A film-gear rental house wants a quadcopter with a panoramic camera rig, about 100 a year. Their customers film the whole sphere around the aircraft, and after stitching nothing of the aircraft may show. It has to carry seven of the action cameras they already rent out: 59 x 41 x 21 mm, with a 22.5 mm lens barrel that sticks out another 8.5 mm, 88 g each, running on their own cells. The pilot needs a live picture. They already charge 22.2 V packs, so it must fly on those, for at least 12 minutes in a hover. They also want 18 N of full thrust from each rotor.

Ready to fly it should weigh no more than 4.5 kg. On the ground or in the air it must stay inside a 1.1 m square, and it may stand no more than 600 mm high. It flies on dry days only. If the radio drops out it must come home and land by itself. Renters are rough: plan on 55 N on each side of the landing gear as an everyday landing, also when only one end touches. A real drop puts 130 N there, and nothing may stay bent. Most of the cameras must come off as one unit without tools. Propellers and motors break most often, so the firm's own bench should be able to change either with ordinary hand tools.

A small machine shop builds it. They also print nylon, but their saw and router can't cut carbon fibre.

**Design reasoning**

**What the brief asks of the airframe**

Seven cameras weigh 0.62 kg. I start from a take-off budget of 3.8 kg. The pieces as drawn add up to about 4.1 kg, so I size on 40 N of weight. That sets three load cases:

- Full thrust: 18 N at each motor.
- Everyday landing: 55 N a skid, nearly 3 g.
- Drop: 130 N on one end of a skid.

**Keeping the aircraft out of its own film**

Six cameras hang on a pole under the hub, five round a pentagon and one facing down. The seventh looks up from the top of the hub. The aircraft lies between the two viewpoints, and stitching can drop it.

The pole's length decides how much must be dropped. With the ring right under the battery tray, its lenses would sit about 300 mm up, and the propeller tips would show only 18° above their horizon. I hang the ring 345 mm below the arms, with its lenses 74 mm above the floor. The tips then lie 37° up, and the upper camera has to cover the sky at least down to there. A longer pole would help a little more, but every millimetre adds to the standing height.

The upper camera gets a two-axis gimbal, because the aircraft tilts to fly. With the camera level, its lens front is at 514 mm and the gimbal cans end at 513 mm, so nothing rises in front of it.

**Legs that leave the picture**

Fixed legs would stand beside the lower lenses. Each leg therefore swings 70°, from 27.5° off vertical to just above level. The raised skids lie about 34° above the ring's horizon, just below the propeller tips, and so set how far down the upper camera must see.

A landing puts 55 N x 194 mm = 10.7 N m on each pivot. A servo on the pivot would hold that through its gear teeth. I use an M4 lead screw instead, whose 3.6° lead angle locks it. Its bronze nut works a fork on the leg. The nut sits 14.9 mm from the pivot, so it takes about 715 N, of which 480 N runs along the screw into a 6 x 12 mm thrust bearing. A smaller bearing below takes loads the other way.

The N30 gear motor gives 0.055 N m. At 21% efficiency that is 104 N on the nut, or 1.0 N m at the fork's shortest arm of 10 mm. A leg of about 160 g, centred 265 mm out, needs 0.42 N m. The stroke of 15.1 mm takes 21.6 turns, about 6 s.

**Rotors and pack**

Four 13 inch propellers stand 495 mm apart. At 8,000 rpm each should pull 18 N, so the four lift 72 / 40 = 1.8 times the weight. At the same speed, a 10 inch propeller of the same shape would give (10/13)⁴ = 0.35 of that and not lift off.

The motors are 420 rpm per volt, which suits 22.2 V. A hover takes about 0.17 N m at 6,000 rpm against 0.22 N m rated. That is 4 x 107 W, or about 25 A from the pack with losses and electronics. An 8 Ah pack used to 80% lasts 15 minutes.

**A frame without carbon fibre**

The shop can't cut carbon, so the frame is aluminium. Two routed 2 mm plates of 6061-T6 stand 24 mm apart, and each arm lies in two clamps between them. The arms are drawn 7075-T6 tube, 22 x 0.7 mm. At 18 N the motor rises 0.6 mm, and the stress at the lock-bolt hole is about 27 MPa. The clamps decide the alloy: a bolt at 1.5 kN puts 1,500 / (0.7 x 10) = 214 MPa of hoop stress in the wall. 6061 yields near 240 MPa, 7075 near 460.

The skids are 10 x 1.5 mm tube. A drop on the middle of a foam sleeve gives 130 N x 176 mm at the tee, which is 307 MPa. On the very tip of a skid it is 130 N x 219 mm / 74.6 mm³ = 382 MPa. A 1 mm wall would reach about 490 MPa there and could stay bent. Even the thicker wall needs 7075. The legs, 18 x 0.8 mm, see about 200 MPa in bending.

**Hanging and releasing the camera ring**

Eight silicone balls isolate the cage. Four steel posts pass loosely through the upper damper plate, and their 9 mm heads can't follow through its 7.5 mm holes if a ball pulls out. A collet with a hand nut grips the pole, and the nut also traps a loose cross pin. To take the rig off, the crew undoes the nut, slides out the pin, lifts the aircraft off the rig and unplugs the preview lead.

**The upward gimbal**

Roll and pitch use the same direct-drive joint: a frameless 25 mm motor, a hollow shaft, two 685 bearings and a 32 mm can. The motors are rated 0.03 N m, and the weights ask about 0.01. Pins stop each axis before it winds up its leads.

**How the pieces are made**

At 100 aircraft a year most pieces need no tooling:

- Most plates are routed, with rounded inside corners. The small, lightly loaded ones are phenolic laminate.
- Tubes are sawn and drilled in jigs.
- Clamps, seats and the retracts' blocks, cheeks and stays are milled 6061. Lead screws, knobs and collars are turned.
- Pods, cage, skid tees and small cases are printed in PA12, with brass inserts where metric screws go in.
- Only dampers and lens caps are moulded, at 800 and 600 a year, because they must stretch.

Motors, propellers, speed controllers, flight electronics, bearings, pins and fasteners are bought.

**Wiring**

The pack sits on a tray 42 mm below the hub, which takes its 37 mm height, a 1.5 mm pad and the straps. Its XT90 plug is the isolator. A board between the plates feeds four arm sockets and makes 5 V and fused 12 V. A twisted supply pair and a signal lead run inside each arm, past a nylon sleeve round the lock bolt. The preview lead runs up the pole to the video transmitter. No fuse lies in the rotors' supply, since its opening would drop the aircraft.

**Assembly and service**

Retracts, legs, arms with their pods, gimbal and rig are built separately. The retracts and boards go on the lower plate, then the arms are laid in and plugged, and the upper plate closes the hub. Tray, rig, legs and battery follow, and the propellers go on last.

A propeller comes off with two screws. For a motor, four screws open the pod. The speed controller is then peeled from its tape and swung down on its leads, which frees one plug and four motor screws.

**Check against the brief**

- Whole sphere, no aircraft: to be tested with these lenses, since the rig's feet stand at the edge of the downward camera's view; if they show, they must end higher. The two viewpoints are 440 mm apart, so a subject at 10 m shifts by up to 2.5° at the join.
- Live picture: lead and transmitter are fitted; the firm must confirm its cameras' video output, and the range is to be tested.
- 18 N a rotor: to be tested, also for heat, since 0.17 x (8/6)² = 0.30 N m is above the rated 0.22.
- 12 minutes: 15 estimated, to be tested.
- 4.5 kg: likely, at about 4.1 kg without leads and glue; to be weighed.
- 1.1 m square: met. 825 mm over the propellers, 970 mm across the skids as they swing through level.
- 600 mm high: met, 545 mm at the gimbal's worst pose.
- 55 N landing, also on one end: the tubes hold by calculation, with 55 N x 219 mm / 74.6 mm³ = 161 MPa in the skid; the printed tees are to be tested, and so is whether foam, skids and legs together give less than the 11 mm under the rig's feet, which must otherwise be shortened.
- 130 N drop: the tubes hold by calculation, also with the load on the very tip of a skid, where 382 MPa stays below the 460 at which 7075 yields. The printed tees are to be tested, and so is the upper damper plate: the rig's feet hang only 11 mm off the floor and will strike it, which brings that plate close to yield; if it stays bent, it must be thicker than 1.5 mm. How the retracts' stays and the hub plates take 130 N x 240 mm = 31 N m is still to be worked out.
- Rig off without tools: to be tried, since the loose pin's ends lie 0.5 mm inside the collet, so it has to be tilted or shaken out. If it sticks, the collet needs flats that bare its ends.
- Propeller change: met, with a 2 mm hex key. Motor change: to be tried, since the speed controller hangs on short leads under the motor's screws; they may have to be longer.
- Return on lost signal: satellite module and flight controller are fitted; to be tested.
- Dry days: met. The pods are vented and the bearings unsealed.
- 22.2 V packs: drawn for an 8 Ah pack of 200 x 68 x 37 mm; not shown for the firm's own packs, which are to be measured and must hold 25 A x 0.2 h / 0.8 = 6.3 Ah.

Known weak spots: the gimbal stands on the hub without dampers. The arms resonate near 70 Hz by estimate, and the rotors pass through that on the way to 100 Hz in a hover. The legs have some play. All three stay open until measured: if the upper picture shakes, the gimbal needs dampers, and if the skids rattle, the lead nuts need a closer fit.

design.py (build123d, millimetres) builds the pieces and their assembly, and ends with product, the parts list, where each made piece names the folder of its shop programs. Its other words: bodies: what moves as one, the first standing still; joins: how the copies of a body hold; joints: a tree, each at 0 in the pose drawn; loops: pins that close a linkage; couples: gears, screws, belts and cables; cables: drawn only; order: each copy with the way it comes from, and how far; show: about six seconds of the product at work; yearly: how many are made in a year; spec: the ratings, loads, sizes and flows of such a product; drives: what moves each axis; tools: tool points with their payload; balances: it walks, flies, swims or balances. Part 1 of 4:

FILE: design.py
"""Quadcopter with a hanging panoramic camera rig and an upward camera on a two-axis gimbal. The nose points to -y."""

import functools
import math
from bisect import bisect
from itertools import accumulate

from build123d import *


PITCH = {1.6: 0.35, 2: 0.4, 2.5: 0.45, 3: 0.5, 4: 0.7}  # ISO metric coarse threads
CLEAR = {1.6: 1.8, 2: 2.2, 2.5: 2.7, 3: 3.2}  # ISO 273 fine clearance holes
LEAD_IN, SEAT_FIT, PIN_FIT = 0.3, 0.02, 0.02  # chamfer at a mouth; how much a bonded bearing's seat is over size, and a pressed pin's hole under size
END_FLOAT = 0.1  # keeps a shaft's shoulders from pinching its bearings
TAPPING_D, TAPPING_PILOT, TAPPING_CLEAR = 2.2, 1.7, 2.6  # thread-forming screws in the nylon pieces

# Hub
ARM_Z = 434
PLATE_T, HUB_GAP = 2, 24
DECK_Z, CEILING_Z = ARM_Z - HUB_GAP / 2, ARM_Z + HUB_GAP / 2
BELLY_Z, ROOF_Z = DECK_Z - PLATE_T, CEILING_Z + PLATE_T
NOSE_Y = -96  # half the hub's length
HUB_QUARTER = [(66, 32), (79, 52), (52, 79), (38, -NOSE_Y)]
ARM_TURNS = (225, 315, 45, 135)  # front left, front right, rear right, rear left
MOTOR_R = 350
ARM_D, TUBE_WALL, ARM_ROOT_R, ARM_L = 22, 0.7, 44, 280  # the wall of arms and pole
CLAMP_RS = (52, 87)  # the inner clamp
CLAMP_T, CLAMP_W, CLAMP_BOLT, CLAMP_GAP = 10, 36, 14.5, 0.5
LOCK_SLEEVE_D, LOCK_SLEEVE_L = 5, 21.3
KNOB_D, KNOB_TOP_D, KNOB_H = 13, 10.5, 7
HANGER_X, HANGER_W, HANGER_T, HANGER_L = 30, 9, 10, 68  # two hangers at the 60 mm centres of payload rails
HANGER_Y = NOSE_Y + HANGER_T / 2
HANGER_EYE_D, HANGER_BORE, HANGER_THREAD, HANGER_SLOT_ZS = 16, 8, 11, (-24, -50)
BAR_Z, BAR_W, BAR_H, BAR_T, BAR_SWEEP, BAR_THREAD = 382, 108, 8, 10, 16, 6.8
BOX_W, BOX_H, BOX_T, BOX_WALL, LID_T = 33, 31, 13, 1.6, 2
BOX_SCREWS = [(-12, -9), (12, 9)]
NOSE_SCREW_Y = NOSE_Y + 7
SPACER_D = 6

# Battery, tray and boards
TRAY_T, TRAY_DROP, TRAY_W, TRAY_L, PAD_T = 3, 42, 68, 156, 1.5  # an 8 Ah pack needs this depth, which brings the tray a little below the cross bar
TRAY_Z = BELLY_Z - TRAY_DROP
TRAY_POSTS = [(x, y) for x in (-42, 42) for y in (-62, 62)]
TRAY_WINDOW, TRAY_WINDOWS = (20, 36, 5), [(x, y) for x in (-16, 16) for y in (-50, 50)]
BATTERY_H, BATTERY_L, BATTERY_FRONT = 37, 200, -81
STRAP_YS, STRAP_W, STRAP_T = (-36, 36), 16, 1
BOARD_T, BOARD_LIFT, STACK_GAP = 1.6, 3, 10
BOARD_Z = DECK_Z + BOARD_LIFT
BOARD_HALF = [(15, -56), (15, -29), (36, -8), (36, 8), (15, 29), (15, 50), (20, 58), (20, 86)]
STACK_PITCH = 30.5  # the usual M3 square of flight controllers, turned by 45 degrees
STACK_R = STACK_PITCH / math.sqrt(2)
STACK_HOLES = [(STACK_R, 0), (0, STACK_R), (-STACK_R, 0), (0, -STACK_R)]
TAIL_HOLES = [(-16, 80), (16, 80)]
ARM_SOCKET_R, MAIN_SOCKET_Y = 31, 90  # mouths of the XT30 and XT90 sockets
LEG_CONTROLLER_Y, LEG_CONTROLLER_SIZE, RECEIVER_T = -74, (47, 32, 9.5), 6
VIDEO_AT, VIDEO_SCREWS, VIDEO_THREAD, VIDEO_JACK_X = (52, 44), [(8, -9), (-8, 9)], 5, -3
LIGHT_SIZE, LIGHT_LEAD_AT = (38, 10, 7), (-10, NOSE_Y + 3.4)
WIRE_SLOT_AT, WIRE_SLOT = (47, 19), (19, 6)
FLIGHT_W, HATCH_SIZE, HATCH_CORNER = 36, (68, 66), 7
BAY_WINDOW, BAY_WINDOW_Y, ARM_WINDOW = (66, 26, 8), 70, (19, 28, 5)  # lightening in the upper plate
BELLY_WINDOW, BELLY_WINDOW_Y, BELLY_HOLE_D = (36, 46, 5), 51, 34  # lightening in the lower plate
LINER_D, LINER_BORE = ARM_D - 2 * TUBE_WALL + 0.5, 17
OUTLETS = {"flight": (-30.5, 0), "video": (30.5, 4.3), "gimbal": (30.5, -4.3), "legs": (0, -52)}  # upright JST GH sockets on the power board
OUTLET_H = 4.2

# Pods: x runs outward from the motor's axis, z up from the arm's axis
POD_WALL, POD_END, POD_NECK_D, POD_COLLAR_D, POD_COLLAR_L, POD_MOUTH_D = 1.6, -100, 26, 27.5, 12, 47
POD_ROWS = [(-60, 12, -11, 11, 2), (-52, 16, -14, 14.5, 2.2), (-42, 23, -15, 18, 2.6), (-30, 29, -16, 22.5, 2.9), (-12, 33, -17, 24, 3), (36, 34, -17, 24, 3)]  # x, half width, bottom, top, fullness
POD_NOSE, POD_CREASE = 34, 22
POD_LUG, POD_BOSS, POD_BOSS_D = (-94, 14.2), (-15, 22), 6
POD_VENTS, POD_VENT_PITCH, POD_VENT_AT = 5, 5, (6, 15.5)
SEAT_TOP, SEAT_T, SEAT_PAD_D = 5, 3, 36  # the motor seat and its cap
SADDLE_END, SADDLE_L, SADDLE_D, SADDLE_W, SADDLE_EAR = ARM_ROOT_R + ARM_L - MOTOR_R, 14, 25, 36, 4
SEAT_WINDOW_X = SADDLE_END + 5
SEAT_PIN_X, SEAT_RIB_W, SEAT_RIB_TOP = SADDLE_END - SADDLE_L / 2, 6, 14.5
SADDLE_SCREWS = [(SADDLE_END - x, y) for x in (3.5, 10.5) for y in (-15.2, 15.2)]
MOTOR_D, MOTOR_H, MOTOR_PCD, MOTOR_SHAFT = 44.5, 26, 25, 4  # outrunner: four M3 on a 25 mm circle
PROP_D, PROP_HUB_D, PROP_HUB_T, PROP_SCREW_X = 330, 22, 3, 6  # 13 x 5.5 inch: 4 mm pilot, two M3 at 12 mm
PROP_SECTIONS = [(8, 14, 2.6, 0, 0), (20, 16, 2.4, 6, 0.3), (32, 24, 2.4, 20, -1), (48, 31, 2.4, 24, -2), (75, 29, 2.1, 17, -1.3), (105, 24, 1.8, 12, -0.7), (135, 18, 1.4, 10, -0.3), (157, 11, 1.1, 8, 0), (PROP_D / 2, 4, 0.8, 8, 0)]  # radius, chord, thickness, angle, height
PROP_CAP_D, PROP_CAP_T = 20, 2.5
ESC_L, ESC_W, ESC_H, ESC_Z = 34, 18, 7, -10
ESC_PLAY, ESC_WALL, ESC_LIP, ESC_CORNER = 0.25, 1.2, 3, (6, 2)  # its cradle
ESC_PAD, ESC_RIB_X = (28, 10, 6), 12  # foam, squeezed to 5

# Legs: x runs outward from the pivot. The retract's mechanism
PIVOT_X, PIVOT_Z, PIVOT_D, PIVOT_L = 54, 383.5, 6, 32
LEG_SPLAY, LEG_SWING, LEG_L, LEG_D, LEG_WALL, LEG_TUBE_L = 27.5, 70, 420, 18, 0.8, 370
SCREW_X, LEAD_D, LEVER_DOWN = -10, 4, 48  # the fork points LEVER_DOWN above level while the leg is down
NUT_DOWN = -SCREW_X * math.tan(math.radians(LEVER_DOWN))
NUT_UP = -SCREW_X * math.tan(math.radians(LEVER_DOWN - LEG_SWING))
LEVER_SKEW = 90 - LEG_SPLAY - LEVER_DOWN
NUT_D, TRUNNION_D, TRUNNION_SPAN, SLOT_PLAY = 8, 6, 29.6, 0.05
NUT_GUIDE_W, NUT_GUIDE_PLAY = 5, 0.08  # the nut runs in both cheeks at once, so its play takes up the offset between their slots
TRUNNION_FLATS = NUT_GUIDE_W - NUT_GUIDE_PLAY
OVERRUN, MAGNET_D, MAGNET_L, SWITCH_REACH = 0.5, 3, 3, 2.8  # the nut's spare travel at each end; how far off a Hall switch feels its magnet
MOTOR_PLATE_T, GEAR_SCREW_Y, GEAR_BOSS_D = 1.5, 4.5, 4
RETRACT_TOP = BELLY_Z - PIVOT_Z - MOTOR_PLATE_T
RETRACT_IN, RETRACT_OUT, BLOCK_W, BLOCK_BOTTOM, CHEEK_T, CHEEK_BOTTOM = -17.5, 9.5, 20, 17.5, 5, -9.5
THRUST_BEARING, LANDING_BEARING = (4, 9, 4), (6, 12, 4.5)  # F4-9M and F6-12M: bore, outside, height
THRUST_LIP, THRUST_ROOM, LANDING_ROOM, GUIDE_D = 1.5, 9.5, 12.4, 4.1
THRUST_DEPTH, THRUST_NUT_AF, THRUST_NUT_H = 5, 7, 2  # the lower bearing's room takes half of the thin nut, ISO 4035 M4, which so clears the lead nut
LIP_Z = BLOCK_BOTTOM + THRUST_DEPTH
THRUST_Z, THRUST_NUT_Z = LIP_Z + THRUST_LIP, LIP_Z - END_FLOAT - THRUST_BEARING[2] - THRUST_NUT_H
LEAD_SHOULDER = THRUST_Z + LANDING_BEARING[2]
LEAD_HEAD_D, LEAD_TOP, LEAD_END, LEAD_THREAD_TOP, LEAD_SET_Z, LEAD_BORE_DEPTH = 8, 33, -10, 20, 30.75, 7
LEAD_PILOT_D, LEAD_THREAD_END = 2.9, -8.2
DOWEL_D, SHORT_DOWEL_L, LONG_DOWEL_L = 2.5, 6, 8  # ISO 2338
CHEEK_SCREWS, CHEEK_DOWELS = [(2, 26), (1.5, 20.5)], [(-14.5, 20), (6, 20)]  # a dowel on each side of the lead screw
PLATE_SCREW_X, PLATE_THREAD, PLATE_DOWEL_Y, PLATE_DOWEL_DEPTH, PLATE_SLOT_L = 1, 5.2, 7, 4.6, 3.5
RETRACT_SCREW_XS, CHEEK_THREAD = (-14.5, 6.5), 7.5
STAY_X, STAY_W, STAY_FOOT, STAY_THREAD, KEY_HOLE = (RETRACT_IN + RETRACT_OUT) / 2, 10, 8, 7, 5.2
CHEEK_Y = (BLOCK_W + CHEEK_T) / 2
CHEEK_FACE = BLOCK_W / 2 + CHEEK_T
GEAR_WINDOW_W, GEAR_WINDOW_SPAN = 14, (38, 58.5)
COVER_AT, COVER_D, COVER_BORE, COVER_H, COVER_END, COVER_SCREW_UP = (-2.5, 23), 21, 18.6, 8.5, 1.5, 5.5
DRIVER_HALF, DRIVER_T, DRIVER_LIFT, DRIVER_SCREW_ZS = [(4.5, -9.5), (7.5, -6.5), (7.5, 33), (6, 34.5)], 1, 2, (18.5, 31)
DRIVER_SOCKET_XS, DRIVER_SOCKET_Z = (-2.9, 3.9), 10  # mouths of the sockets for the leg controller and the motor
SOCKET_D, SOCKET_END, SOCKET_FLOOR, SOCKET_NECK = 22, -40, -12.5, -11
SOCKET_SCREW_ZS, SOCKET_SPOT, SOCKET_SPOT_D = (-17.5, -32), 10, 10
FORK_W, FORK_GAP, FORK_FLOOR, FORK_HUB_R, FORK_R, FORK_SLOT_FROM = 17.9, 5, 5, 7.2, 17, 9.8
FORK_PRONG, FORK_RELIEF_X = 9.5, -7.7  # the back of the prong that bears the landing; the lead screw's way past the hub
BUSH_D, BUSH_L, BUSH_FLANGE_D, BUSH_WALL, BUSH_CHAMFER = 8, 7, 12, 1, 0.8
TEE_H = LEG_L + SOCKET_FLOOR - LEG_TUBE_L
TEE_W, TEE_T, TEE_BARREL_D, TEE_BARREL_L, TEE_SPOT = 19.5, 21, 15, 42, 6.8
SPIGOT_D, SPIGOT_WALL, SPIGOT_HALF = 16, 1, 24  # stock tube, half in the tee and half in the leg
SKID_D, SKID_WALL, SKID_L, SLEEVE_D, SLEEVE_L, RING_D, RING_T = 10, 1.5, 480, 22, 80, 21, 3
SOFT_BORE, SKID_HOLE = SKID_D - 0.3, CLEAR[2.5]

# Action camera: x along it toward the lens, y toward its top, z from its back to its face
CAM_L, CAM_H, CAM_T, CAM_FACE_T = 59, 41, 21, 2
LENS_AT, LENS_D, LENS_L = (15, 7), 22.5, 8.5
DISPLAY_AT, DISPLAY_SIZE, DISPLAY_BEZEL, DISPLAY_LAMPS = (-17, 8), (17, 18), 1.5, 3.5

# Pole and rig: x points to the cage's front corner
RIG_TURN, POLE_D, POLE_L, POLE_HOLE_D = -112, 22, 228, 3.1
FLANGE_D, FLANGE_T, FLANGE_PCD, FLANGE_SPIGOT_L, FLANGE_BORE, FLANGE_PIN, FLANGE_SINK = 42, 4, 32, 24, 16, 14, 1.8  # the pole's upper flange
POLE_TOP = TRAY_Z - TRAY_T - FLANGE_T
CAGE_Z, CAGE_H, CAGE_APOTHEM, CAGE_ROOM, CAGE_WALL, CAGE_SEAM, CAM_BACK = 57, 62, 42, 35, 2.5, 0.8, 37
CAMERA_TURNS = [36 + 72 * k for k in range(5)]
RING_Z = CAGE_Z + CAGE_H - CAM_L / 2
POCKET_PLAY = 0.5
RETAINER_W, RETAINER_H, RETAINER_X, RETAINER_SCREW_Y, RETAINER_HOLE, RETAINER_HOLE_AT = 55, 36, 13, 24, 29, (14, 4.5)
CAP_D, CAP_BORE, CAP_H, CAP_END = 25, LENS_D - 0.6, 7.5, 1.5
FOOT_R, FOOT_SPLAY, FOOT_SOCKET_W, FOOT_SOCKET_L, FOOT_D, FOOT_L, FOOT_STUD, FOOT_RELIEF = 36, 28, 9, 10, 6, 41, 5.5, (2.3, 1.2)
DAMPER_R, DAMPER_SPREAD, DAMPER_D, DAMPER_H, DAMPER_HOLE, DAMPER_LIP_D, DAMPER_LIP_T, DAMPER_BORE = 33, 14, 15, 10, 8, 13, 2, 4.5
DAMPER_TURNS = [90 * k + side * DAMPER_SPREAD for k in range(4) for side in (-1, 1)]
DAMPER_PLATE_T, DAMPER_PLATE_REACH, CAGE_BOSS_H = 1.5, 41, 2.5
HUNG_Z = CAGE_Z + CAGE_H + CAGE_BOSS_H
HANGING_Z = HUNG_Z + DAMPER_PLATE_T + DAMPER_H
POST_R, POST_D, POST_L, POST_HEAD_D, POST_HEAD_T, POST_STUD, POST_HOLE = 25, 5, 13.5, 9, 3, 6.5, 7.5
COLLET_Z = HANGING_Z + DAMPER_PLATE_T
COLLET_H, COLLET_NECK_D, COLLET_THREAD, COLLET_THREAD_PITCH, COLLET_THREAD_SPAN = 29.5, 25, 27, 1, (6.5, 14.5)
COLLET_FLOOR = POLE_TOP - POLE_L - COLLET_Z
COLLET_CONE, COLLET_TIP_D, COLLET_PIN_Z, COLLET_PCD, COLLET_SLIT = 4, 23.6, 17.5, 16, (2.5, 11.5)
COLLET_FINGERS, COLLET_PIN_HOLE = 8, 3.05  # the pin slides out once the nut is off it
COLLAR_D, COLLAR_H, COLLAR_LIFT, COLLAR_THREAD_L, COLLAR_FLUTES, FLUTE_D, FLUTE_DEPTH, FLUTE_START = 32, 26, 5.5, 10, 24, 5, 0.6, 3.5
COLLAR_BAND_R = COLLAR_D / 2 - FLUTE_DEPTH - 0.1  # the plain band above the flutes
LEAD_HOLE_D, PREVIEW_X = 8, 2.9  # the preview lead passes beside the pole's pins

# Gimbal. One joint serves roll and pitch: z runs from the can's rim to its output. Its inside
GIMBAL_Z, GIMBAL_LEAN, ROLL_Y, PITCH_Y, PITCH_X, PITCH_CLOCK = 497, 10, 41, -19, -40, 45
CAN_D, CAN_L, CAN_CHAMFER, CAN_ROOM, CAN_SCREW_R, CAN_NOTCH = 32, 20, 2.5, 14, 14.1, (4, 3.5)
CAN_SCREW_TURNS, CAN_THREAD = (60, 180, 300), 4
STATOR_D, STATOR_Z, STATOR_STACK, STATOR_L, ROTOR_D, ROTOR_BORE, ROTOR_L = 25, 6, 4, 10.8, 14.8, 8, 6
GIMBAL_BEARING = (5, 11, 5)  # 685: bore, outside, width
BEARING_LIP_D, REAR_BEARING_Z = 9, -2
DISC_T, DISC_SPIGOT_H, DISC_BOSS_D, DISC_BOSS_H = 3, 1, 14.5, 3
SHAFT_BORE, SHAFT_FLAT, SHAFT_FLAT_L, SHAFT_SHOULDER_D, SHAFT_COLLAR_D = 2.5, 2.1, 3, 6.8, 10
LINK_GAP, LINK_T, LINK_W, LINK_SCREW, LINK_THREAD, LINK_BORE = 0.6, 4.5, 12, 3, 6, 5.02
LINK_BOSS_H = CAN_L + LINK_GAP - CAN_ROOM - GIMBAL_BEARING[2]  # reaches through the can's lip to the bearing's inner ring
LINK_FACE = CAN_L + LINK_GAP + LINK_T
CIRCLIP_GROOVE_D, CIRCLIP_GROOVE_W, CIRCLIP_T, CIRCLIP_EDGE = 4.8, 0.7, 0.6, 0.8  # DIN 471 5 x 0.6
SHAFT_END, SHAFT_FLAT_Z = LINK_FACE + CIRCLIP_GROOVE_W + CIRCLIP_EDGE, LINK_FACE - LINK_T / 2
STOP_R, STOP_DEPTH, STOP_TURNS = 11.5, 3, [(0, 180), (0, 145)]  # the pins of the roll can and of the pitch can
PEDESTAL_W, PEDESTAL_T, PEDESTAL_H, PEDESTAL_SCREW_X, NECK_W = 47, 8, 17, 19, 20
PEDESTAL_Y = ROLL_Y + DISC_T - PEDESTAL_T / 2
SHELF_Z = ROOF_Z + PEDESTAL_H
SHELF_FRONT, GPS_AT, GPS_SIZE, GPS_LEAD_AT = 21.5, (-40, 36), (28, 28, 7), (-31, 28)
CRADLE_LUG = SHAFT_END + 0.4 - LINK_FACE + LINK_T / 2  # from the lever's middle to the camera
CRADLE_X = PITCH_X + LINK_FACE - LINK_T / 2 + CRADLE_LUG
CRADLE_DROP, CRADLE_T, CRADLE_L, CRADLE_CORNER = 12.5, 2.5, 61, 6.5
BAND_X, BAND_W, BAND_T, BAND_LEG, BAND_GAP, SENSOR_CASE_H = 11, 12, 2, 5.5, 0.8, 5.5
BAND_SCREW_Y = (CAM_H + POCKET_PLAY + BAND_LEG) / 2

UP = (Align.CENTER, Align.CENTER, Align.MIN)
DOWN = (Align.CENTER, Align.CENTER, Align.MAX)


def polar(r, angle):
    return r * math.cos(math.radians(angle)), r * math.sin(math.radians(angle))


def on_arm(turn, along, across=0):
    """Plan position of a point given along and across an arm."""
    (x, y), (u, v) = polar(along, turn), polar(across, turn + 90)
    return x + u, y + v


def facing(origin, way):
    """A place whose z points the given way."""
    return Plane(origin, z_dir=way).location


def bore(d, depth, lead=0):
    """A hole down from each current location, with a lead-in at its mouth."""
    Cylinder(d / 2, depth, align=DOWN, mode=Mode.SUBTRACT)
    if lead:
        Cone(d / 2, d / 2 + lead, lead, align=DOWN, mode=Mode.SUBTRACT)


def tapped(m, depth):
    """A blind metric thread down from each current location, drilled three pitches deeper."""
    bore(m, depth)
    bore(m - PITCH[m], depth + 3 * PITCH[m])


def half_section(points):
    """The outline of a round piece, as (radius, z) corners."""
    with BuildSketch(Plane.XZ) as outline:
        Polygon(*points, align=None)
    return outline.sketch


CLAMP_HOLES = [on_arm(turn, r, side * CLAMP_BOLT) for turn in ARM_TURNS for r in CLAMP_RS for side in (-1, 1)]
LOCK_HOLES = [on_arm(turn, CLAMP_RS[1]) for turn in ARM_TURNS]
MAIN_PINS = [(x, MAIN_SOCKET_Y - 24.6) for x in (-5.45, 5.45)]  # XT90PW: pins of 3.8 at 10.9
ARM_PINS = [on_arm(turn, ARM_SOCKET_R - 14.1, across) for turn in ARM_TURNS for across in (2.5, -2.5)]  # XT30PW: pins of 1.9 at 5
NOSE_POSTS = [(-HANGER_X, HANGER_Y), (HANGER_X, HANGER_Y)]
TAIL_POSTS = [(x, -y) for x, y in NOSE_POSTS]
RETRACT_HOLES = [(side * (PIVOT_X + x), y) for side in (1, -1) for x in RETRACT_SCREW_XS for y in (-CHEEK_Y, CHEEK_Y)]
STAY_HOLES = [(side * (PIVOT_X + STAY_X), y) for side in (1, -1) for y in (-CHEEK_Y, CHEEK_Y)]
VIDEO_HOLES = [(VIDEO_AT[0] + x, VIDEO_AT[1] + y) for x, y in VIDEO_SCREWS]
PLATE_DOWELS = [(PLATE_SCREW_X, -PLATE_DOWEL_Y), (PLATE_SCREW_X, PLATE_DOWEL_Y)]
PEDESTAL_HOLES = [(-PEDESTAL_SCREW_X, PEDESTAL_Y), (PEDESTAL_SCREW_X, PEDESTAL_Y)]
FLANGE_HOLES = [polar(FLANGE_PCD / 2, 45 + 90 * k) for k in range(4)]
MOTOR_HOLES = [polar(MOTOR_PCD / 2, 45 + 90 * k) for k in range(4)]
POST_HOLES = [polar(POST_R, 45 + 90 * k) for k in range(4)]
COLLET_HOLES = [polar(COLLET_PCD / 2, 120 * k) for k in range(3)]
CAN_HOLES = [polar(CAN_SCREW_R, turn) for turn in CAN_SCREW_TURNS]
STOP_HOLES = [polar(STOP_R, turn) for turn in sorted({*STOP_TURNS[0], *STOP_TURNS[1]})]
RETAINER_HOLES = [(RETAINER_X, -RETAINER_SCREW_Y), (RETAINER_X, RETAINER_SCREW_Y)]
POD_LUGS = [(POD_LUG[0], side * POD_LUG[1]) for side in (-1, 1)]
POD_BOSSES = [(POD_BOSS[0], side * POD_BOSS[1]) for side in (-1, 1)]
RING_PLACES = [Rot(0, 0, turn) * Plane((CAM_BACK, 0, RING_Z), x_dir=(0, 0, -1), z_dir=(1, 0, 0)).location for turn in CAMERA_TURNS]
NADIR_PLACE = Plane((0, 0, CAGE_Z), x_dir=(-1, 0, 0), z_dir=(0, 0, -1)).location
FOOT_PLACES = [Rot(0, 0, 120 * k) * Pos(FOOT_R, 0, CAGE_Z) * Rot(0, 180 - FOOT_SPLAY, 0) * Pos(0, 0, FOOT_SOCKET_L) for k in range(3)]


# ---------------------------------------------------------------- Hub


def hub_outline():
    right = [(x, -y) for x, y in HUB_QUARTER[::-1]] + HUB_QUARTER
    with BuildSketch() as outline:
        Polygon(*right, *[(-x, y) for x, y in right[::-1]], align=None)
        fillet(outline.vertices(), 4)
    return outline.sketch


def make_upper_plate():
    with BuildPart() as plate:
        extrude(hub_outline(), amount=PLATE_T)
        with BuildSketch() as windows:  # a hatch through which fingers reach the plugs, and ways for the gear motors
            Rectangle(*HATCH_SIZE)
            chamfer(windows.vertices(), HATCH_CORNER)
            Rectangle(2 * (PIVOT_X + SCREW_X) + GEAR_WINDOW_W, GEAR_WINDOW_W)
            fillet(windows.vertices(), 3)
            with GridLocations(0, 2 * BAY_WINDOW_Y, 1, 2):
                RectangleRounded(*BAY_WINDOW)
            with PolarLocations(sum(CLAMP_RS) / 2, len(ARM_TURNS), ARM_TURNS[0]):
                RectangleRounded(*ARM_WINDOW)
            with Locations(*RETRACT_HOLES):
                Circle(KEY_HOLE / 2)  # the retracts' screws go in through these
        extrude(amount=PLATE_T, mode=Mode.SUBTRACT)
        with Locations(*CLAMP_HOLES, *LOCK_HOLES, *NOSE_POSTS, *TAIL_POSTS, *PEDESTAL_HOLES, (0, NOSE_SCREW_Y)):
            Hole(CLEAR[3] / 2)
        with Locations(*STAY_HOLES):
            Hole(CLEAR[2.5] / 2)
    return plate.part


def make_lower_plate():
    with BuildPart() as plate:
        extrude(hub_outline(), amount=PLATE_T)
        with BuildSketch():  # ways for the gear motors and the leads, and lightening
            with GridLocations(sum(GEAR_WINDOW_SPAN), 0, 2, 1):
                RectangleRounded(GEAR_WINDOW_SPAN[1] - GEAR_WINDOW_SPAN[0], GEAR_WINDOW_W, 2)
            with Locations(*[(side * WIRE_SLOT_AT[0], WIRE_SLOT_AT[1]) for side in (1, -1)]):
                SlotOverall(*WIRE_SLOT)
            with GridLocations(0, 2 * BELLY_WINDOW_Y, 1, 2):
                RectangleRounded(*BELLY_WINDOW)
            Circle(BELLY_HOLE_D / 2)
        extrude(amount=PLATE_T, mode=Mode.SUBTRACT)
        with Locations(*CLAMP_HOLES, *LOCK_HOLES, *NOSE_POSTS, *TAIL_POSTS, *TRAY_POSTS, *STACK_HOLES, *TAIL_HOLES, LIGHT_LEAD_AT):
            Hole(CLEAR[3] / 2)
        with Locations(*RETRACT_HOLES, *VIDEO_HOLES):
            Hole(CLEAR[2.5] / 2)
    return plate.part


def half_clamp(bolt_hole):
    """The tube's axis is x, and the half lies above it."""
    with BuildPart() as clamp:
        with BuildSketch(Plane.YZ):
            with Locations((0, CLAMP_GAP / 2)):
                Rectangle(CLAMP_W, (HUB_GAP - CLAMP_GAP) / 2, align=(Align.CENTER, Align.MIN))
            Circle(ARM_D / 2, mode=Mode.SUBTRACT)
        extrude(amount=CLAMP_T / 2, both=True)
        chamfer(clamp.edges().filter_by(Axis.X).filter_by(lambda e: abs(e.center().Y) > ARM_D / 2 + 1), 0.5)
        Hole(CLEAR[3] / 2)
        with GridLocations(0, 2 * CLAMP_BOLT, 1, 2):
            Hole(bolt_hole / 2)
    return clamp.part


def make_upper_clamp():
    return half_clamp(CLEAR[3])


def make_lower_clamp():
    """Tapped M3 right through: for the bolts from above, and for the screws that keep it on the lower plate."""
    return half_clamp(3)


def make_arm_tube():
    with BuildPart() as tube:
        with BuildSketch(Plane.YZ):
            Circle(ARM_D / 2)
            Circle(ARM_D / 2 - TUBE_WALL, mode=Mode.SUBTRACT)
        extrude(amount=ARM_L)
        with Locations((CLAMP_RS[1] - ARM_ROOT_R, 0, 0)):
            Hole(LOCK_SLEEVE_D / 2 + 0.025)  # for the sleeve of the bolt that stops it twisting
        with Locations((MOTOR_R + SEAT_PIN_X - ARM_ROOT_R, 0, ARM_D / 2)):
            bore(DOWEL_D + 0.05, ARM_D / 2)  # for the pin that holds the motor upright
    return tube.part


def make_lock_sleeve():
    """Bonded across an arm; it guides the lock bolt, and keeps the leads off its thread"""
    with BuildPart() as sleeve:
        Cylinder(LOCK_SLEEVE_D / 2, LOCK_SLEEVE_L)
        Hole(CLEAR[3] / 2)
    return sleeve.part


def make_tube_liner():
    """Keeps the leads off an arm's cut edge"""
    with BuildPart() as liner:
        with BuildSketch():
            Circle(LINER_D / 2)
            Circle(LINER_BORE / 2, mode=Mode.SUBTRACT)
        extrude(amount=RING_T)
    return liner.part


KNOB_SECTION = [(1.5, 0), (KNOB_D / 2, 0), (KNOB_D / 2, 1.5), (KNOB_TOP_D / 2, KNOB_H - 0.6), (KNOB_TOP_D / 2 - 0.8, KNOB_H), (1.5, KNOB_H)]


def make_lock_knob():
    with BuildPart() as knob:
        revolve(half_section(KNOB_SECTION), Axis.Z)
    return knob.part


def make_hanger():
    """Hangs from z = 0; stops the battery, and carries the cross bar and a rubber-lined eye for an accessory rail."""
    with BuildPart() as hanger:
        with BuildSketch(Plane.YZ) as side:
            Rectangle(HANGER_T, HANGER_L, align=(Align.CENTER, Align.MAX))
            with Locations((0, -HANGER_L)):
                Circle(HANGER_EYE_D / 2)
            fillet(side.vertices().filter_by(lambda v: -HANGER_L + 1 < v.Y < -1), 6)
            with Locations(*[(0, z) for z in HANGER_SLOT_ZS]):
                SlotOverall(14, 6, rotation=90, mode=Mode.SUBTRACT)
        extrude(amount=HANGER_W / 2, both=True)
        with Locations(facing((HANGER_W / 2, 0, -HANGER_L), (1, 0, 0))):
            bore(HANGER_BORE, HANGER_W)
        tapped(3, HANGER_THREAD)
        with Locations(facing((0, HANGER_T / 2, BAR_Z - BELLY_Z), (0, 1, 0))):
            bore(CLEAR[3], HANGER_T)
    return hanger.part


def make_cross_bar():
    """The white bar across both hangers; y = 0 bears on their fronts."""
    right = [(BAR_W / 2, -BAR_T), (BAR_W / 2, BAR_SWEEP), (BAR_W / 2 - 4, BAR_SWEEP), (BAR_W / 2 - 4, 0)]  # its swept ends
    with BuildPart() as bar:
        with BuildSketch() as plan:
            Polygon(*right, *[(-x, y) for x, y in right[::-1]], align=None)
            fillet(plan.vertices().group_by(Axis.Y)[0], 9)
            fillet(plan.vertices().filter_by(lambda v: abs(v.Y) < 0.01 and abs(v.X) < BAR_W / 2 - 1), 6)
            fillet(plan.vertices().group_by(Axis.Y)[-1], 1.5)
        extrude(amount=BAR_H / 2, both=True)
        with Locations(*[facing((x, 0, 0), (0, 1, 0)) for x, _ in NOSE_POSTS]):
            tapped(3, BAR_THREAD)
    return bar.part


def make_nose_box():
    """The receiver's case: open at z = 0, its front at z = BOX_T."""
    with BuildPart() as box:
        with BuildSketch():
            RectangleRounded(BOX_W, BOX_H, 2.5)
        extrude(amount=BOX_T)
        fillet(box.edges().group_by(Axis.Z)[-1], 1.2)
        with BuildSketch():
            RectangleRounded(BOX_W - 2 * BOX_WALL, BOX_H - 2 * BOX_WALL, 1)
            with Locations(*[(x, y * 1.2) for x, y in BOX_SCREWS]):
                RectangleRounded(7, 10, 1.5, mode=Mode.SUBTRACT)
        extrude(amount=BOX_T - BOX_WALL, mode=Mode.SUBTRACT)
        with Locations(*[facing((x, y, 0), (0, 0, -1)) for x, y in BOX_SCREWS]):
            bore(TAPPING_PILOT, 9.5, LEAD_IN)
    return box.part


def make_nose_lid():
    """The case's back, from z = 0 to -LID_T, with the lug that hangs it under the upper plate."""
    lug_top, lug_z = HUB_GAP / 2, NOSE_Y - NOSE_SCREW_Y - LID_T
    with BuildPart() as lid:
        with BuildSketch():
            RectangleRounded(BOX_W, BOX_H, 2.5)
        extrude(amount=-LID_T)
        with Locations((0, lug_top, -LID_T)):
            Box(12, 7, 12, align=(Align.CENTER, Align.MAX, Align.MAX))
        with Locations(facing((0, lug_top, lug_z), (0, 1, 0))):
            bore(4, 7)  # M3 heat-set insert
        with Locations(*BOX_SCREWS):
            bore(TAPPING_CLEAR, LID_T)
        with Locations((0, 1)):
            bore(6, LID_T)  # the receiver's lead and aerial
    return lid.part


def make_battery_tray():
    with BuildPart() as tray:
        with BuildSketch() as plan:
            Rectangle(TRAY_W, TRAY_L)
            with GridLocations(0, 2 * TRAY_POSTS[-1][1], 1, 2):
                SlotCenterToCenter(2 * TRAY_POSTS[-1][0], 11)
            fillet(plan.vertices().filter_by(lambda v: abs(abs(v.X) - TRAY_W / 2) < 0.01), 4)
            with Locations(*TRAY_WINDOWS):
                RectangleRounded(*TRAY_WINDOW, mode=Mode.SUBTRACT)
        extrude(amount=-TRAY_T)
        with Locations(*TRAY_POSTS):
            bore(CLEAR[3], TRAY_T)
        with Locations(*FLANGE_HOLES):
            bore(CLEAR[3], TRAY_T, FLANGE_SINK)  # countersunk for ISO 10642 M3
    return tray.part


def make_battery_pad():
    """Keeps the battery from sliding, and off the screw heads."""
    with BuildPart() as pad:
        with BuildSketch():
            RectangleRounded(TRAY_W - 8, TRAY_L - 8, 5)
            with Locations(*TRAY_WINDOWS):
                RectangleRounded(*TRAY_WINDOW, mode=Mode.SUBTRACT)
        extrude(amount=PAD_T)
    return pad.part


def make_power_board():
    with BuildPart() as board:
        with BuildSketch():
            Polygon(*BOARD_HALF, *[(-x, y) for x, y in BOARD_HALF[::-1]], align=None)
        extrude(amount=BOARD_T)
        with Locations(*STACK_HOLES, *TAIL_HOLES):
            Hole(CLEAR[3] / 2)
        with Locations(*MAIN_PINS):
            Hole(3.8 / 2)
        with Locations(*ARM_PINS):
            Hole(1.9 / 2)
    return board.part


# ---------------------------------------------------------------- Pods


def pod_section(x, half, high, power, slope):
    """Half an outline across the pod, from the seam to height high; it leans in from the seam by slope, which makes the crease."""
    lean = min(slope * abs(high), 0.6 * half)
    turns = [k * math.pi / 400 for k in range(401)]
    rise = [abs(math.sin(t)) ** (2 / power) if 0 < k < 400 else 0 for k, t in enumerate(turns)]
    fine = [Vector(x, (half - lean * r) * math.copysign(abs(math.cos(t)) ** (2 / power), math.cos(t)), high * r) for t, r in zip(turns, rise)]
    run = [0, *accumulate((b - a).length for a, b in zip(fine, fine[1:]))]
    spots = [(bisect(run, s := run[-1] * k / 12) - 1, s) for k in range(1, 12)]
    points = [fine[0], *(fine[i] + (fine[i + 1] - fine[i]) * ((s - run[i]) / (run[i + 1] - run[i])) for i, s in spots), fine[-1]]
    ways = [Vector(0, -lean, way * high).normalized() * (run[-1] / 12) for way in (1, -1)]
    return Wire([Edge.make_spline(points, ways, parameters=list(range(13)), scale=False), Edge.make_line(fine[-1], fine[0])])


def even(rows, count=24):
    """Rows at even steps, on curves that pass through the given ones without overshooting."""
    steps = [math.hypot(b[0] - a[0], max(abs(b[1] - a[1]), abs(b[2] - a[2]))) for a, b in zip(rows, rows[1:])]
    rates = [[(v - u) / h for u, v in zip(a, b)] for a, b, h in zip(rows, rows[1:], steps)]
    slopes = [rates[0], *([2 * p * q / (p + q) if p * q > 0 else 0 for p, q in zip(a, b)] for a, b in zip(rates, rates[1:])), rates[-1]]
    out = []
    for i in range(count):
        s, k = i * sum(steps) / (count - 1), 0
        while k < len(steps) - 1 and s > steps[k]:
            s, k = s - steps[k], k + 1
        t, h = s / steps[k], steps[k]
        out.append([(1 + 2 * t) * (1 - t) ** 2 * a + t * (1 - t) ** 2 * h * p + t * t * (3 - 2 * t) * b + t * t * (t - 1) * h * q for a, b, p, q in zip(rows[k], rows[k + 1], slopes[k], slopes[k + 1])])
    return out


@functools.cache
def pod_bulb(side, wall=0):
    """The bulb above (1) or below (-1) the seam; with a wall, the room inside it, which reaches 1 past the seam."""
    past = bool(wall)
    *rows, (tip, half, high, power) = [(x, half - 1.1 * wall, (top if side > 0 else bottom) - side * (wall - past), n) for x, half, bottom, top, n in POD_ROWS[past:]]
    slope, length, rise = math.tan(math.radians(POD_CREASE)), POD_NOSE - wall, high - side * past
    for f in (1, 0.99, 0.97, 0.93, 0.87, 0.8, 0.7, 0.6, 0.5, 0.4, 0.3, 0.2, 0.12, 0.06):  # the nose: round in plan, and creased like the flanks
        out = (length - slope * abs(rise) * f) * (1 - f**power) ** (1 / power)
        rows.append((tip - POD_NOSE + out, half * math.sqrt(1 - (out / length) ** 2), rise * f + side * past, power))
    return Solid.make_loft([pod_section(*row, slope).translate((0, 0, -side * past)) for row in even(rows)])


def pod_shell(side):
    """What both halves share: bulb, neck, collar and lugs, hollowed and bored for the arm."""
    with BuildPart() as shell:
        with BuildSketch(Plane.XY):
            Polygon((POD_END, 0), (POD_ROWS[1][0] + 2, 0), (POD_ROWS[1][0] + 2, POD_NECK_D / 2), (POD_END + POD_COLLAR_L + 2, POD_NECK_D / 2), (POD_END + POD_COLLAR_L, POD_COLLAR_D / 2), (POD_END + 1, POD_COLLAR_D / 2), (POD_END, POD_COLLAR_D / 2 - 1), align=None)
        revolve(axis=Axis.X, revolution_arc=180 * side)
        with Locations(*[facing((x, y, 0), (0, 0, side)) for x, y in POD_LUGS]):
            Cylinder(POD_BOSS_D / 2 + 0.3, 7.5, align=UP)
        add(pod_bulb(side))
        add(pod_bulb(side, POD_WALL), mode=Mode.SUBTRACT)
        with Locations(facing((POD_END, 0, 0), (-1, 0, 0))):
            bore(ARM_D + 0.1, POD_ROWS[2][0] - POD_END - 4, 0.5)
    return shell.part


def make_pod_top():
    shell = pod_shell(1)
    with BuildPart() as top:
        add(shell)
        with BuildPart(mode=Mode.PRIVATE) as bosses:
            with Locations(*[(x, y, SEAT_TOP) for x, y in POD_BOSSES]):
                Cylinder(POD_BOSS_D / 2, 25, align=UP)
            add(pod_bulb(1, POD_WALL / 2), mode=Mode.INTERSECT)
        add(bosses.part)
        Cylinder(POD_MOUTH_D / 2, 40, align=UP, mode=Mode.SUBTRACT)
        with Locations(*[facing((x, y, SEAT_TOP), (0, 0, -1)) for x, y in POD_BOSSES]):
            bore(TAPPING_PILOT, 7.5)
        with Locations(*[facing((x, y, 0), (0, 0, -1)) for x, y in POD_LUGS]):
            bore(TAPPING_PILOT, 6.3)
    return top.part


POD_BOSS_SEAT, POD_LUG_SEAT = -1.5, -4  # where the screw heads bear


def make_pod_bottom():
    shell = pod_shell(-1)
    with BuildPart() as bottom:
        add(shell)
        with BuildPart(mode=Mode.PRIVATE) as inside:
            with Locations(*POD_BOSSES):
                Cylinder(POD_BOSS_D / 2 + 0.8, 20, align=DOWN)
            with BuildSketch(Plane.XY.offset(ESC_Z + ESC_LIP)):  # four corners that cradle the speed controller
                Rectangle(ESC_L + 2 * (ESC_PLAY + ESC_WALL), ESC_W + 2 * (ESC_PLAY + ESC_WALL))
                Rectangle(ESC_L - 2 * ESC_CORNER[0], 2 * ESC_W, mode=Mode.SUBTRACT)
                Rectangle(2 * ESC_L, ESC_W - 2 * ESC_CORNER[1], mode=Mode.SUBTRACT)
            extrude(amount=-12)
            with Locations((0, 0, ESC_Z)):
                Box(ESC_L + 2 * ESC_PLAY, ESC_W + 2 * ESC_PLAY, ESC_H, align=UP, mode=Mode.SUBTRACT)
                with GridLocations(2 * ESC_RIB_X, 0, 2, 1):
                    Box(2, ESC_W, 10, align=DOWN)  # ribs under it
            add(pod_bulb(-1, POD_WALL / 2), mode=Mode.INTERSECT)
        add(inside.part)
        with Locations(*POD_BOSSES):
            Cylinder(POD_BOSS_D / 2, SEAT_TOP - SEAT_T, align=UP)
        with BuildSketch(Plane.XY.offset(-5)):
            with Locations((POD_VENT_AT[0], 0)):
                with GridLocations(POD_VENT_PITCH, 2 * POD_VENT_AT[1], POD_VENTS, 2):
                    SlotOverall(9, 2.2, rotation=90)
        extrude(amount=-15, mode=Mode.SUBTRACT)
        with Locations(*POD_BOSSES, *POD_LUGS):
            Hole(TAPPING_CLEAR / 2)
        with Locations(*[(x, y, POD_BOSS_SEAT) for x, y in POD_BOSSES], *[(x, y, POD_LUG_SEAT) for x, y in POD_LUGS]):
            bore(4.6, 16)
    return bottom.part


def make_controller_pad():
    """Squeezed under the motor seat, it holds the speed controller down in its cradle"""
    with BuildPart() as pad:
        with BuildSketch():
            RectangleRounded(*ESC_PAD[:2], 1)
        extrude(amount=ESC_PAD[2])
    return pad.part


def saddle(side, ear, rib=False):
    """The section of half a clamp round the arm, with ears of that thickness."""
    with BuildSketch(Plane.YZ.offset(SADDLE_END)) as section:
        Circle(SADDLE_D / 2)
        Rectangle(SADDLE_W, 2 * ear)
        if rib:
            Rectangle(SEAT_RIB_W, 2 * SEAT_RIB_TOP)
        fillet(section.vertices().filter_by(lambda v: 1 < abs(v.X) < SADDLE_D / 2 - 0.1 and abs(v.Y) < SADDLE_D / 2), 2.1)
        Circle(ARM_D / 2, mode=Mode.SUBTRACT)
        with Locations((0, side * (SADDLE_D + CLAMP_GAP) / 2)):
            Rectangle(SADDLE_W, SADDLE_D, mode=Mode.INTERSECT)
    return section.sketch


def make_motor_seat():
    with BuildPart() as seat:
        with BuildSketch(Plane.XY.offset(SEAT_TOP)) as plan:
            Circle(SEAT_PAD_D / 2)
            Rectangle(-SADDLE_END, SADDLE_W, align=(Align.MAX, Align.CENTER))
            with Locations((POD_BOSS[0], 0)):
                SlotCenterToCenter(2 * POD_BOSS[1], 7, rotation=90)
            fillet(plan.vertices().filter_by(lambda v: abs(abs(v.X - POD_BOSS[0]) - 3.5) < 0.01 and abs(v.Y) < 20), 3.2)
            Circle(4.5, mode=Mode.SUBTRACT)  # clears the shaft's clip
            with Locations((SEAT_WINDOW_X, 0)):
                RectangleRounded(7, 18, 2.2, mode=Mode.SUBTRACT)
        extrude(amount=-SEAT_T)
        extrude(saddle(1, SEAT_TOP, rib=True), amount=-SADDLE_L)
        with Locations((SEAT_PIN_X, 0, SEAT_RIB_TOP)):
            bore(DOWEL_D - PIN_FIT, SEAT_RIB_TOP)
        with Locations(*MOTOR_HOLES):
            Hole(CLEAR[3] / 2)
        with Locations(*SADDLE_SCREWS, *POD_BOSSES):
            Hole(CLEAR[2.5] / 2)
    return seat.part


def make_seat_cap():
    with BuildPart() as cap:
        extrude(saddle(-1, SADDLE_EAR), amount=-SADDLE_L)
        with Locations(*SADDLE_SCREWS):
            Hole(2.5 / 2)
    return cap.part


PROP_CAP_SECTION = [(MOTOR_SHAFT / 2 + 0.05, 0), (PROP_CAP_D / 2, 0), (PROP_CAP_D / 2, PROP_CAP_T - 0.6), (PROP_CAP_D / 2 - 0.6, PROP_CAP_T), (MOTOR_SHAFT / 2 + 0.05, PROP_CAP_T)]


def make_propeller_cap():
    with BuildPart() as cap:
        revolve(half_section(PROP_CAP_SECTION), Axis.Z)
        with GridLocations(2 * PROP_SCREW_X, 0, 2, 1):
            Hole(CLEAR[3] / 2)
    return cap.part

# ---------------------------------------------------------------- Retracts and legs


def make_retract_block():
    """Guides the lead screw in a lip, with a thrust bearing on each side of it; the upper one takes the landing, the lower one a skid that is pushed inward."""
    with BuildPart() as block:
        with Locations((RETRACT_IN, 0, BLOCK_BOTTOM)):
            Box(RETRACT_OUT - RETRACT_IN, BLOCK_W, RETRACT_TOP - BLOCK_BOTTOM, align=(Align.MIN, Align.CENTER, Align.MIN))
        with Locations((SCREW_X, 0, RETRACT_TOP)):
            bore(GUIDE_D, RETRACT_TOP)
            bore(LANDING_ROOM, RETRACT_TOP - THRUST_Z, LEAD_IN)
        with Locations(facing((SCREW_X, 0, BLOCK_BOTTOM), (0, 0, -1))):
            bore(THRUST_ROOM, THRUST_DEPTH, LEAD_IN)
        with Locations(facing((RETRACT_IN, 0, LEAD_SET_Z), (-1, 0, 0))):
            bore(3, SCREW_X - RETRACT_IN)  # way in for the set screw and its key
        with Locations(*[facing((x, BLOCK_W / 2, z), (0, 1, 0)) for x, z in CHEEK_SCREWS]):
            bore(2.5, BLOCK_W)
        with Locations(*[facing((x, BLOCK_W / 2, z), (0, 1, 0)) for x, z in CHEEK_DOWELS]):
            bore(DOWEL_D - PIN_FIT, BLOCK_W)  # right through, so that both cheeks stand in line
        with Locations(*[(x, y, RETRACT_TOP) for x, y in PLATE_DOWELS]):
            bore(DOWEL_D - PIN_FIT, PLATE_DOWEL_DEPTH + 1)
        with Locations((PLATE_SCREW_X, 0, RETRACT_TOP)):
            tapped(2.5, PLATE_THREAD)
    return block.part


CHEEK_THREADS = [(COVER_AT[0], COVER_AT[1] + COVER_SCREW_UP), *((SCREW_X, z) for z in DRIVER_SCREW_ZS)]  # M2: the cover in front, the board behind


def make_retract_cheek():
    with BuildPart() as cheek:
        with BuildSketch(Plane.XZ) as side:
            Polygon((RETRACT_IN, CHEEK_BOTTOM), (RETRACT_OUT - 3, CHEEK_BOTTOM), (RETRACT_OUT, BLOCK_BOTTOM), (RETRACT_OUT, RETRACT_TOP), (RETRACT_IN, RETRACT_TOP), align=None)
            fillet(side.vertices().group_by(Axis.Y)[0], 5)
            with Locations((SCREW_X, (NUT_DOWN + NUT_UP) / 2)):
                RectangleRounded(NUT_GUIDE_W, NUT_DOWN - NUT_UP + TRUNNION_D + 2 * OVERRUN, 1.5, mode=Mode.SUBTRACT)  # guides the nut; its ends are the leg's last stops
            with Locations(*CHEEK_SCREWS):
                Circle(CLEAR[2.5] / 2, mode=Mode.SUBTRACT)
            with Locations(*CHEEK_DOWELS):
                Circle((DOWEL_D + PIN_FIT) / 2, mode=Mode.SUBTRACT)
            with Locations(*CHEEK_THREADS):
                Circle(2 / 2, mode=Mode.SUBTRACT)
        extrude(amount=CHEEK_T / 2, both=True)
        with Locations(*[facing((0, way * CHEEK_T / 2, 0), (0, way, 0)) for way in (-1, 1)]):
            bore(BUSH_D, CHEEK_T / 2, BUSH_CHAMFER)
        with Locations(*[(x, 0, RETRACT_TOP) for x in RETRACT_SCREW_XS]):
            tapped(2.5, CHEEK_THREAD)
    return cheek.part


def make_retract_stay():
    """Stands in the hub over a cheek, so that both plates take the leg's moment edgeways"""
    with BuildPart() as stay:
        with BuildSketch(Plane.XZ) as side:
            Rectangle(RETRACT_OUT - RETRACT_IN, STAY_FOOT, align=(Align.CENTER, Align.MIN))
            Rectangle(STAY_W, HUB_GAP, align=(Align.CENTER, Align.MIN))
            fillet(side.vertices().filter_by(lambda v: abs(abs(v.X) - STAY_W / 2) < 0.01 and v.Y < HUB_GAP - 1), 2.1)
        extrude(amount=CHEEK_T / 2, both=True)
        with Locations(*[(x - STAY_X, 0, STAY_FOOT) for x in RETRACT_SCREW_XS]):
            bore(CLEAR[2.5], STAY_FOOT)
        with Locations((0, 0, HUB_GAP)):
            tapped(2.5, STAY_THREAD)
    return stay.part


def make_motor_plate():
    """Two dowels, one in a hole and one in a slot, and the motor's boss keep the motor in line with the lead screw."""
    with BuildPart() as plate:
        with BuildSketch():
            with Locations((STAY_X, 0)):
                RectangleRounded(RETRACT_OUT - RETRACT_IN, 2 * CHEEK_FACE + 1, 1)
        extrude(amount=MOTOR_PLATE_T)
        with Locations((SCREW_X, 0)):
            Hole((GEAR_BOSS_D + PIN_FIT) / 2)  # the N30 motor's boss, between its two M1.6 threads
            with GridLocations(0, 2 * GEAR_SCREW_Y, 1, 2):
                Hole(CLEAR[1.6] / 2)
        with Locations(PLATE_DOWELS[0]):
            Hole((DOWEL_D + PIN_FIT) / 2)
        with BuildSketch():
            with Locations(PLATE_DOWELS[1]):
                SlotOverall(PLATE_SLOT_L, DOWEL_D + SLOT_PLAY, rotation=90)  # points at the first dowel, so that the second only keeps the plate from turning
        extrude(amount=MOTOR_PLATE_T, mode=Mode.SUBTRACT)
        with Locations((PLATE_SCREW_X, 0), *[(x, y) for x in RETRACT_SCREW_XS for y in (-CHEEK_Y, CHEEK_Y)]):
            Hole(CLEAR[2.5] / 2)
    return plate.part


LEAD_JOURNAL_R, LEAD_JOURNAL_Z = LANDING_BEARING[0] / 2 - 0.01, THRUST_Z + 0.5
LEAD_OUTSIDE = [(LEAD_PILOT_D / 2, LEAD_END), (LEAD_PILOT_D / 2, LEAD_THREAD_END), (LEAD_D / 2, LEAD_THREAD_END + 0.5), (LEAD_D / 2, LEAD_JOURNAL_Z), (LEAD_JOURNAL_R, LEAD_JOURNAL_Z + 1), (LEAD_JOURNAL_R, LEAD_SHOULDER), (LEAD_HEAD_D / 2, LEAD_SHOULDER), (LEAD_HEAD_D / 2, LEAD_TOP)]


def make_lead_screw():
    """Its thread, its bearings and the nut's slots get lithium grease with molybdenum disulphide."""
    with BuildPart() as screw:
        revolve(half_section([(0, LEAD_END), *LEAD_OUTSIDE, (0, LEAD_TOP)]), Axis.Z)
        with Locations((0, 0, LEAD_TOP)):
            bore(3, LEAD_BORE_DEPTH, LEAD_IN)  # the N30 motor's 3 mm D shaft
        with Locations(facing((-LEAD_HEAD_D / 2, 0, LEAD_SET_Z), (-1, 0, 0))):
            bore(2, LEAD_HEAD_D / 2)
    return screw.part


NUT_OUTSIDE = [(TRUNNION_D / 2 - LEAD_IN, TRUNNION_SPAN / 2), (TRUNNION_D / 2, TRUNNION_SPAN / 2 - LEAD_IN), (TRUNNION_D / 2, FORK_W / 2), (NUT_D / 2, FORK_W / 2)]


def make_lead_nut():
    """A barrel nut along z, its thread along y. The fork rides on the barrel, and the flats of the trunnions slide in the cheeks."""
    with BuildPart() as nut:
        revolve(half_section([(0, TRUNNION_SPAN / 2), *NUT_OUTSIDE, *[(r, -z) for r, z in NUT_OUTSIDE[::-1]], (0, -TRUNNION_SPAN / 2)]), Axis.Z)
        for way in (-1, 1):
            with Locations(facing((0, 0, way * FORK_W / 2), (0, 0, way))):
                with GridLocations(TRUNNION_FLATS + NUT_D, 0, 2, 1):
                    Box(NUT_D, NUT_D, TRUNNION_SPAN, align=UP, mode=Mode.SUBTRACT)
        with Locations(facing((0, NUT_D / 2, 0), (0, 1, 0))):
            bore(LEAD_D, NUT_D)
        with Locations((0, 0, TRUNNION_SPAN / 2)):
            bore(MAGNET_D + 0.05, MAGNET_L)
    return nut.part


SOCKET_BULGE_D, SOCKET_BULGE_ZS = 29, (-6, -2.5)  # the turned blank swells to take the fork
SOCKET_OUTSIDE = [(SOCKET_D / 2 - 0.8, SOCKET_END), (SOCKET_D / 2, SOCKET_END + 0.8), (SOCKET_D / 2, SOCKET_BULGE_ZS[0]), (SOCKET_BULGE_D / 2, SOCKET_BULGE_ZS[1]), (SOCKET_BULGE_D / 2, FORK_R)]
SOCKET_INSIDE = [(LEG_D / 2 + 0.05 + LEAD_IN, SOCKET_END), (LEG_D / 2 + 0.05, SOCKET_END + LEAD_IN), (LEG_D / 2 + 0.05, SOCKET_FLOOR)]


def make_leg_socket():
    """The leg's cup and its forked lever in one; the pivot is y, and the leg leaves along -z."""
    turn, waist = 90 + LEVER_SKEW, -3
    prongs = [on_arm(turn, along, across) for along, across in ((FORK_HUB_R, -FORK_PRONG), (FORK_R + 1, -FORK_PRONG), (FORK_R + 1, FORK_HUB_R), (FORK_HUB_R, FORK_HUB_R))]
    with BuildPart() as socket:
        revolve(half_section([(0, SOCKET_FLOOR), *SOCKET_INSIDE[::-1], *SOCKET_OUTSIDE, (0, FORK_R)]), Axis.Z)
        with BuildSketch(Plane.XZ) as side:
            Polygon((FORK_HUB_R, waist), *prongs, (-FORK_HUB_R, waist), align=None)
            Circle(FORK_R, mode=Mode.INTERSECT)
            Polygon((12, SOCKET_END), (12, SOCKET_FLOOR - 1), (FORK_HUB_R, waist), (-FORK_HUB_R, waist), (-12, SOCKET_FLOOR - 1), (-12, SOCKET_END), align=None)
            fillet(side.vertices().filter_by(lambda v: abs(v.Y - waist) < 0.01), 4.5)
            with Locations(polar(FORK_SLOT_FROM + 6, turn)):
                SlotCenterToCenter(12, NUT_D + SLOT_PLAY, rotation=turn, mode=Mode.SUBTRACT)
        extrude(amount=SOCKET_D, both=True, mode=Mode.INTERSECT)
        with Locations(*[(0, way * (FORK_W / 2 + 5), SOCKET_NECK) for way in (-1, 1)]):
            Box(SOCKET_BULGE_D, 10, 30, align=UP, mode=Mode.SUBTRACT)
        with Locations((0, 0, FORK_FLOOR)):
            Box(SOCKET_BULGE_D, FORK_GAP, FORK_R, align=UP, mode=Mode.SUBTRACT)
        with BuildSketch():
            with Locations((FORK_RELIEF_X - 5, 0)):
                SlotCenterToCenter(10, FORK_GAP)
        extrude(amount=FORK_FLOOR, mode=Mode.SUBTRACT)
        for way in (-1, 1):
            with Locations(facing((0, way * FORK_W / 2, 0), (0, way, 0))):
                bore(PIVOT_D - PIN_FIT, FORK_W / 2, LEAD_IN)
            with Locations(*[facing((0, way * SOCKET_D / 2, z), (0, way, 0)) for z in SOCKET_SCREW_ZS]):
                bore(CLEAR[3], SOCKET_D / 2)
                bore(SOCKET_SPOT_D, SOCKET_D / 2 - SOCKET_SPOT)
    return socket.part


COVER_OUTSIDE = [(COVER_D / 2, 0), (COVER_D / 2, COVER_H - 1.2), (COVER_D / 2 - 1.2, COVER_H)]


def make_retract_cover():
    """The round cap over the front cheek's screws; y is up."""
    with BuildPart() as cover:
        revolve(half_section([(0, COVER_H - COVER_END), (COVER_BORE / 2, COVER_H - COVER_END), (COVER_BORE / 2, 0), *COVER_OUTSIDE, (0, COVER_H)]), Axis.Z)
        with Locations((0, COVER_SCREW_UP)):
            Hole(CLEAR[2] / 2)
    return cover.part


def make_driver_board():
    """Stands behind the rear cheek, along the nut's slot; y is the height above the pivot."""
    with BuildPart() as board:
        with BuildSketch():
            Polygon(*DRIVER_HALF, *[(-x, y) for x, y in DRIVER_HALF[::-1]], align=None)
        extrude(amount=DRIVER_T)
        with Locations(*[(0, z) for z in DRIVER_SCREW_ZS]):
            Hole(CLEAR[2] / 2)
    return board.part


LEG_TUBE_HOLES = [z - SOCKET_FLOOR for z in SOCKET_SCREW_ZS]


def make_leg_tube():
    with BuildPart() as tube:
        with BuildSketch():
            Circle(LEG_D / 2)
            Circle(LEG_D / 2 - LEG_WALL, mode=Mode.SUBTRACT)
        extrude(amount=-LEG_TUBE_L)
        with Locations(*[facing((0, 0, z), (0, 1, 0)) for z in LEG_TUBE_HOLES]):
            Hole(CLEAR[3] / 2)
    return tube.part


def make_skid_tee():
    """The skid runs along y, and the leg along z."""
    with BuildPart() as tee:
        with BuildSketch(Plane.XZ):
            Polygon((TEE_BARREL_D / 2 - 1, 0), (TEE_W / 2, 15), (TEE_W / 2, TEE_H), (-TEE_W / 2, TEE_H), (-TEE_W / 2, 15), (1 - TEE_BARREL_D / 2, 0), align=None)
        extrude(amount=TEE_T / 2, both=True)
        fillet(tee.edges().filter_by(lambda e: abs(e.center().Y) > 1 and abs(e.center().X) > 1), 3)
        with BuildSketch(Plane.XZ):
            Circle(TEE_BARREL_D / 2)
        extrude(amount=TEE_BARREL_L / 2, both=True)
        chamfer(tee.edges().filter_by(lambda e: abs(e.center().Y) > TEE_BARREL_L / 2 - 0.01), 1)
        with Locations((0, 0, TEE_H)):
            bore(SPIGOT_D + 0.2, SPIGOT_HALF, LEAD_IN)
        for way in (-1, 1):
            with BuildSketch(Plane.XZ.offset(way * TEE_T / 2)):
                with Locations((0, 22)):
                    with GridLocations(6, 8.5, 2, 2):
                        RectangleRounded(4.6, 7, 0.8)  # ribbed panel
            extrude(amount=-way, mode=Mode.SUBTRACT)
            with Locations(facing((0, way * TEE_BARREL_L / 2, 0), (0, way, 0))):
                bore(SKID_D + 0.2, TEE_BARREL_L / 2, 0.5)
            with Locations(facing((way * TEE_SPOT, 0, 0), (way, 0, 0))):
                bore(SKID_HOLE, TEE_SPOT)
                Cylinder(3.5, 3, align=UP, mode=Mode.SUBTRACT)
    return tee.part


def make_tee_spigot():
    """Bonded into tee and leg; it carries the moment of a landing on one end of the skid."""
    with BuildPart() as spigot:
        Cylinder(SPIGOT_D / 2, 2 * SPIGOT_HALF)
        Hole(SPIGOT_D / 2 - SPIGOT_WALL)
    return spigot.part


def make_skid_tube():
    with BuildPart() as tube:
        with BuildSketch(Plane.XZ):
            Circle(SKID_D / 2)
            Circle(SKID_D / 2 - SKID_WALL, mode=Mode.SUBTRACT)
        extrude(amount=SKID_L / 2, both=True)
        with Locations(facing((0, 0, 0), (1, 0, 0))):
            Hole(SKID_HOLE / 2)  # the tee's cross screw
    return tube.part


def make_skid_sleeve():
    with BuildPart() as sleeve:
        with BuildSketch():
            Circle(SLEEVE_D / 2)
            Circle(SOFT_BORE / 2, mode=Mode.SUBTRACT)
        extrude(amount=SLEEVE_L)
    return sleeve.part


def make_skid_ring():
    with BuildPart() as ring:
        with BuildSketch():
            Circle(RING_D / 2)
            Circle(SOFT_BORE / 2, mode=Mode.SUBTRACT)
        extrude(amount=RING_T)
    return ring.part


# ---------------------------------------------------------------- Pole and camera rig

SPIGOT_R = POLE_D / 2 - TUBE_WALL - 0.1
FLANGE_OUTSIDE = [(SPIGOT_R - 0.6, -FLANGE_SPIGOT_L), (SPIGOT_R, 0.6 - FLANGE_SPIGOT_L), (SPIGOT_R, 0), (FLANGE_D / 2 - 1, 0), (FLANGE_D / 2, 1), (FLANGE_D / 2, FLANGE_T)]
FLANGE_GROOVE = (4, 2.5)  # way out for the preview lead
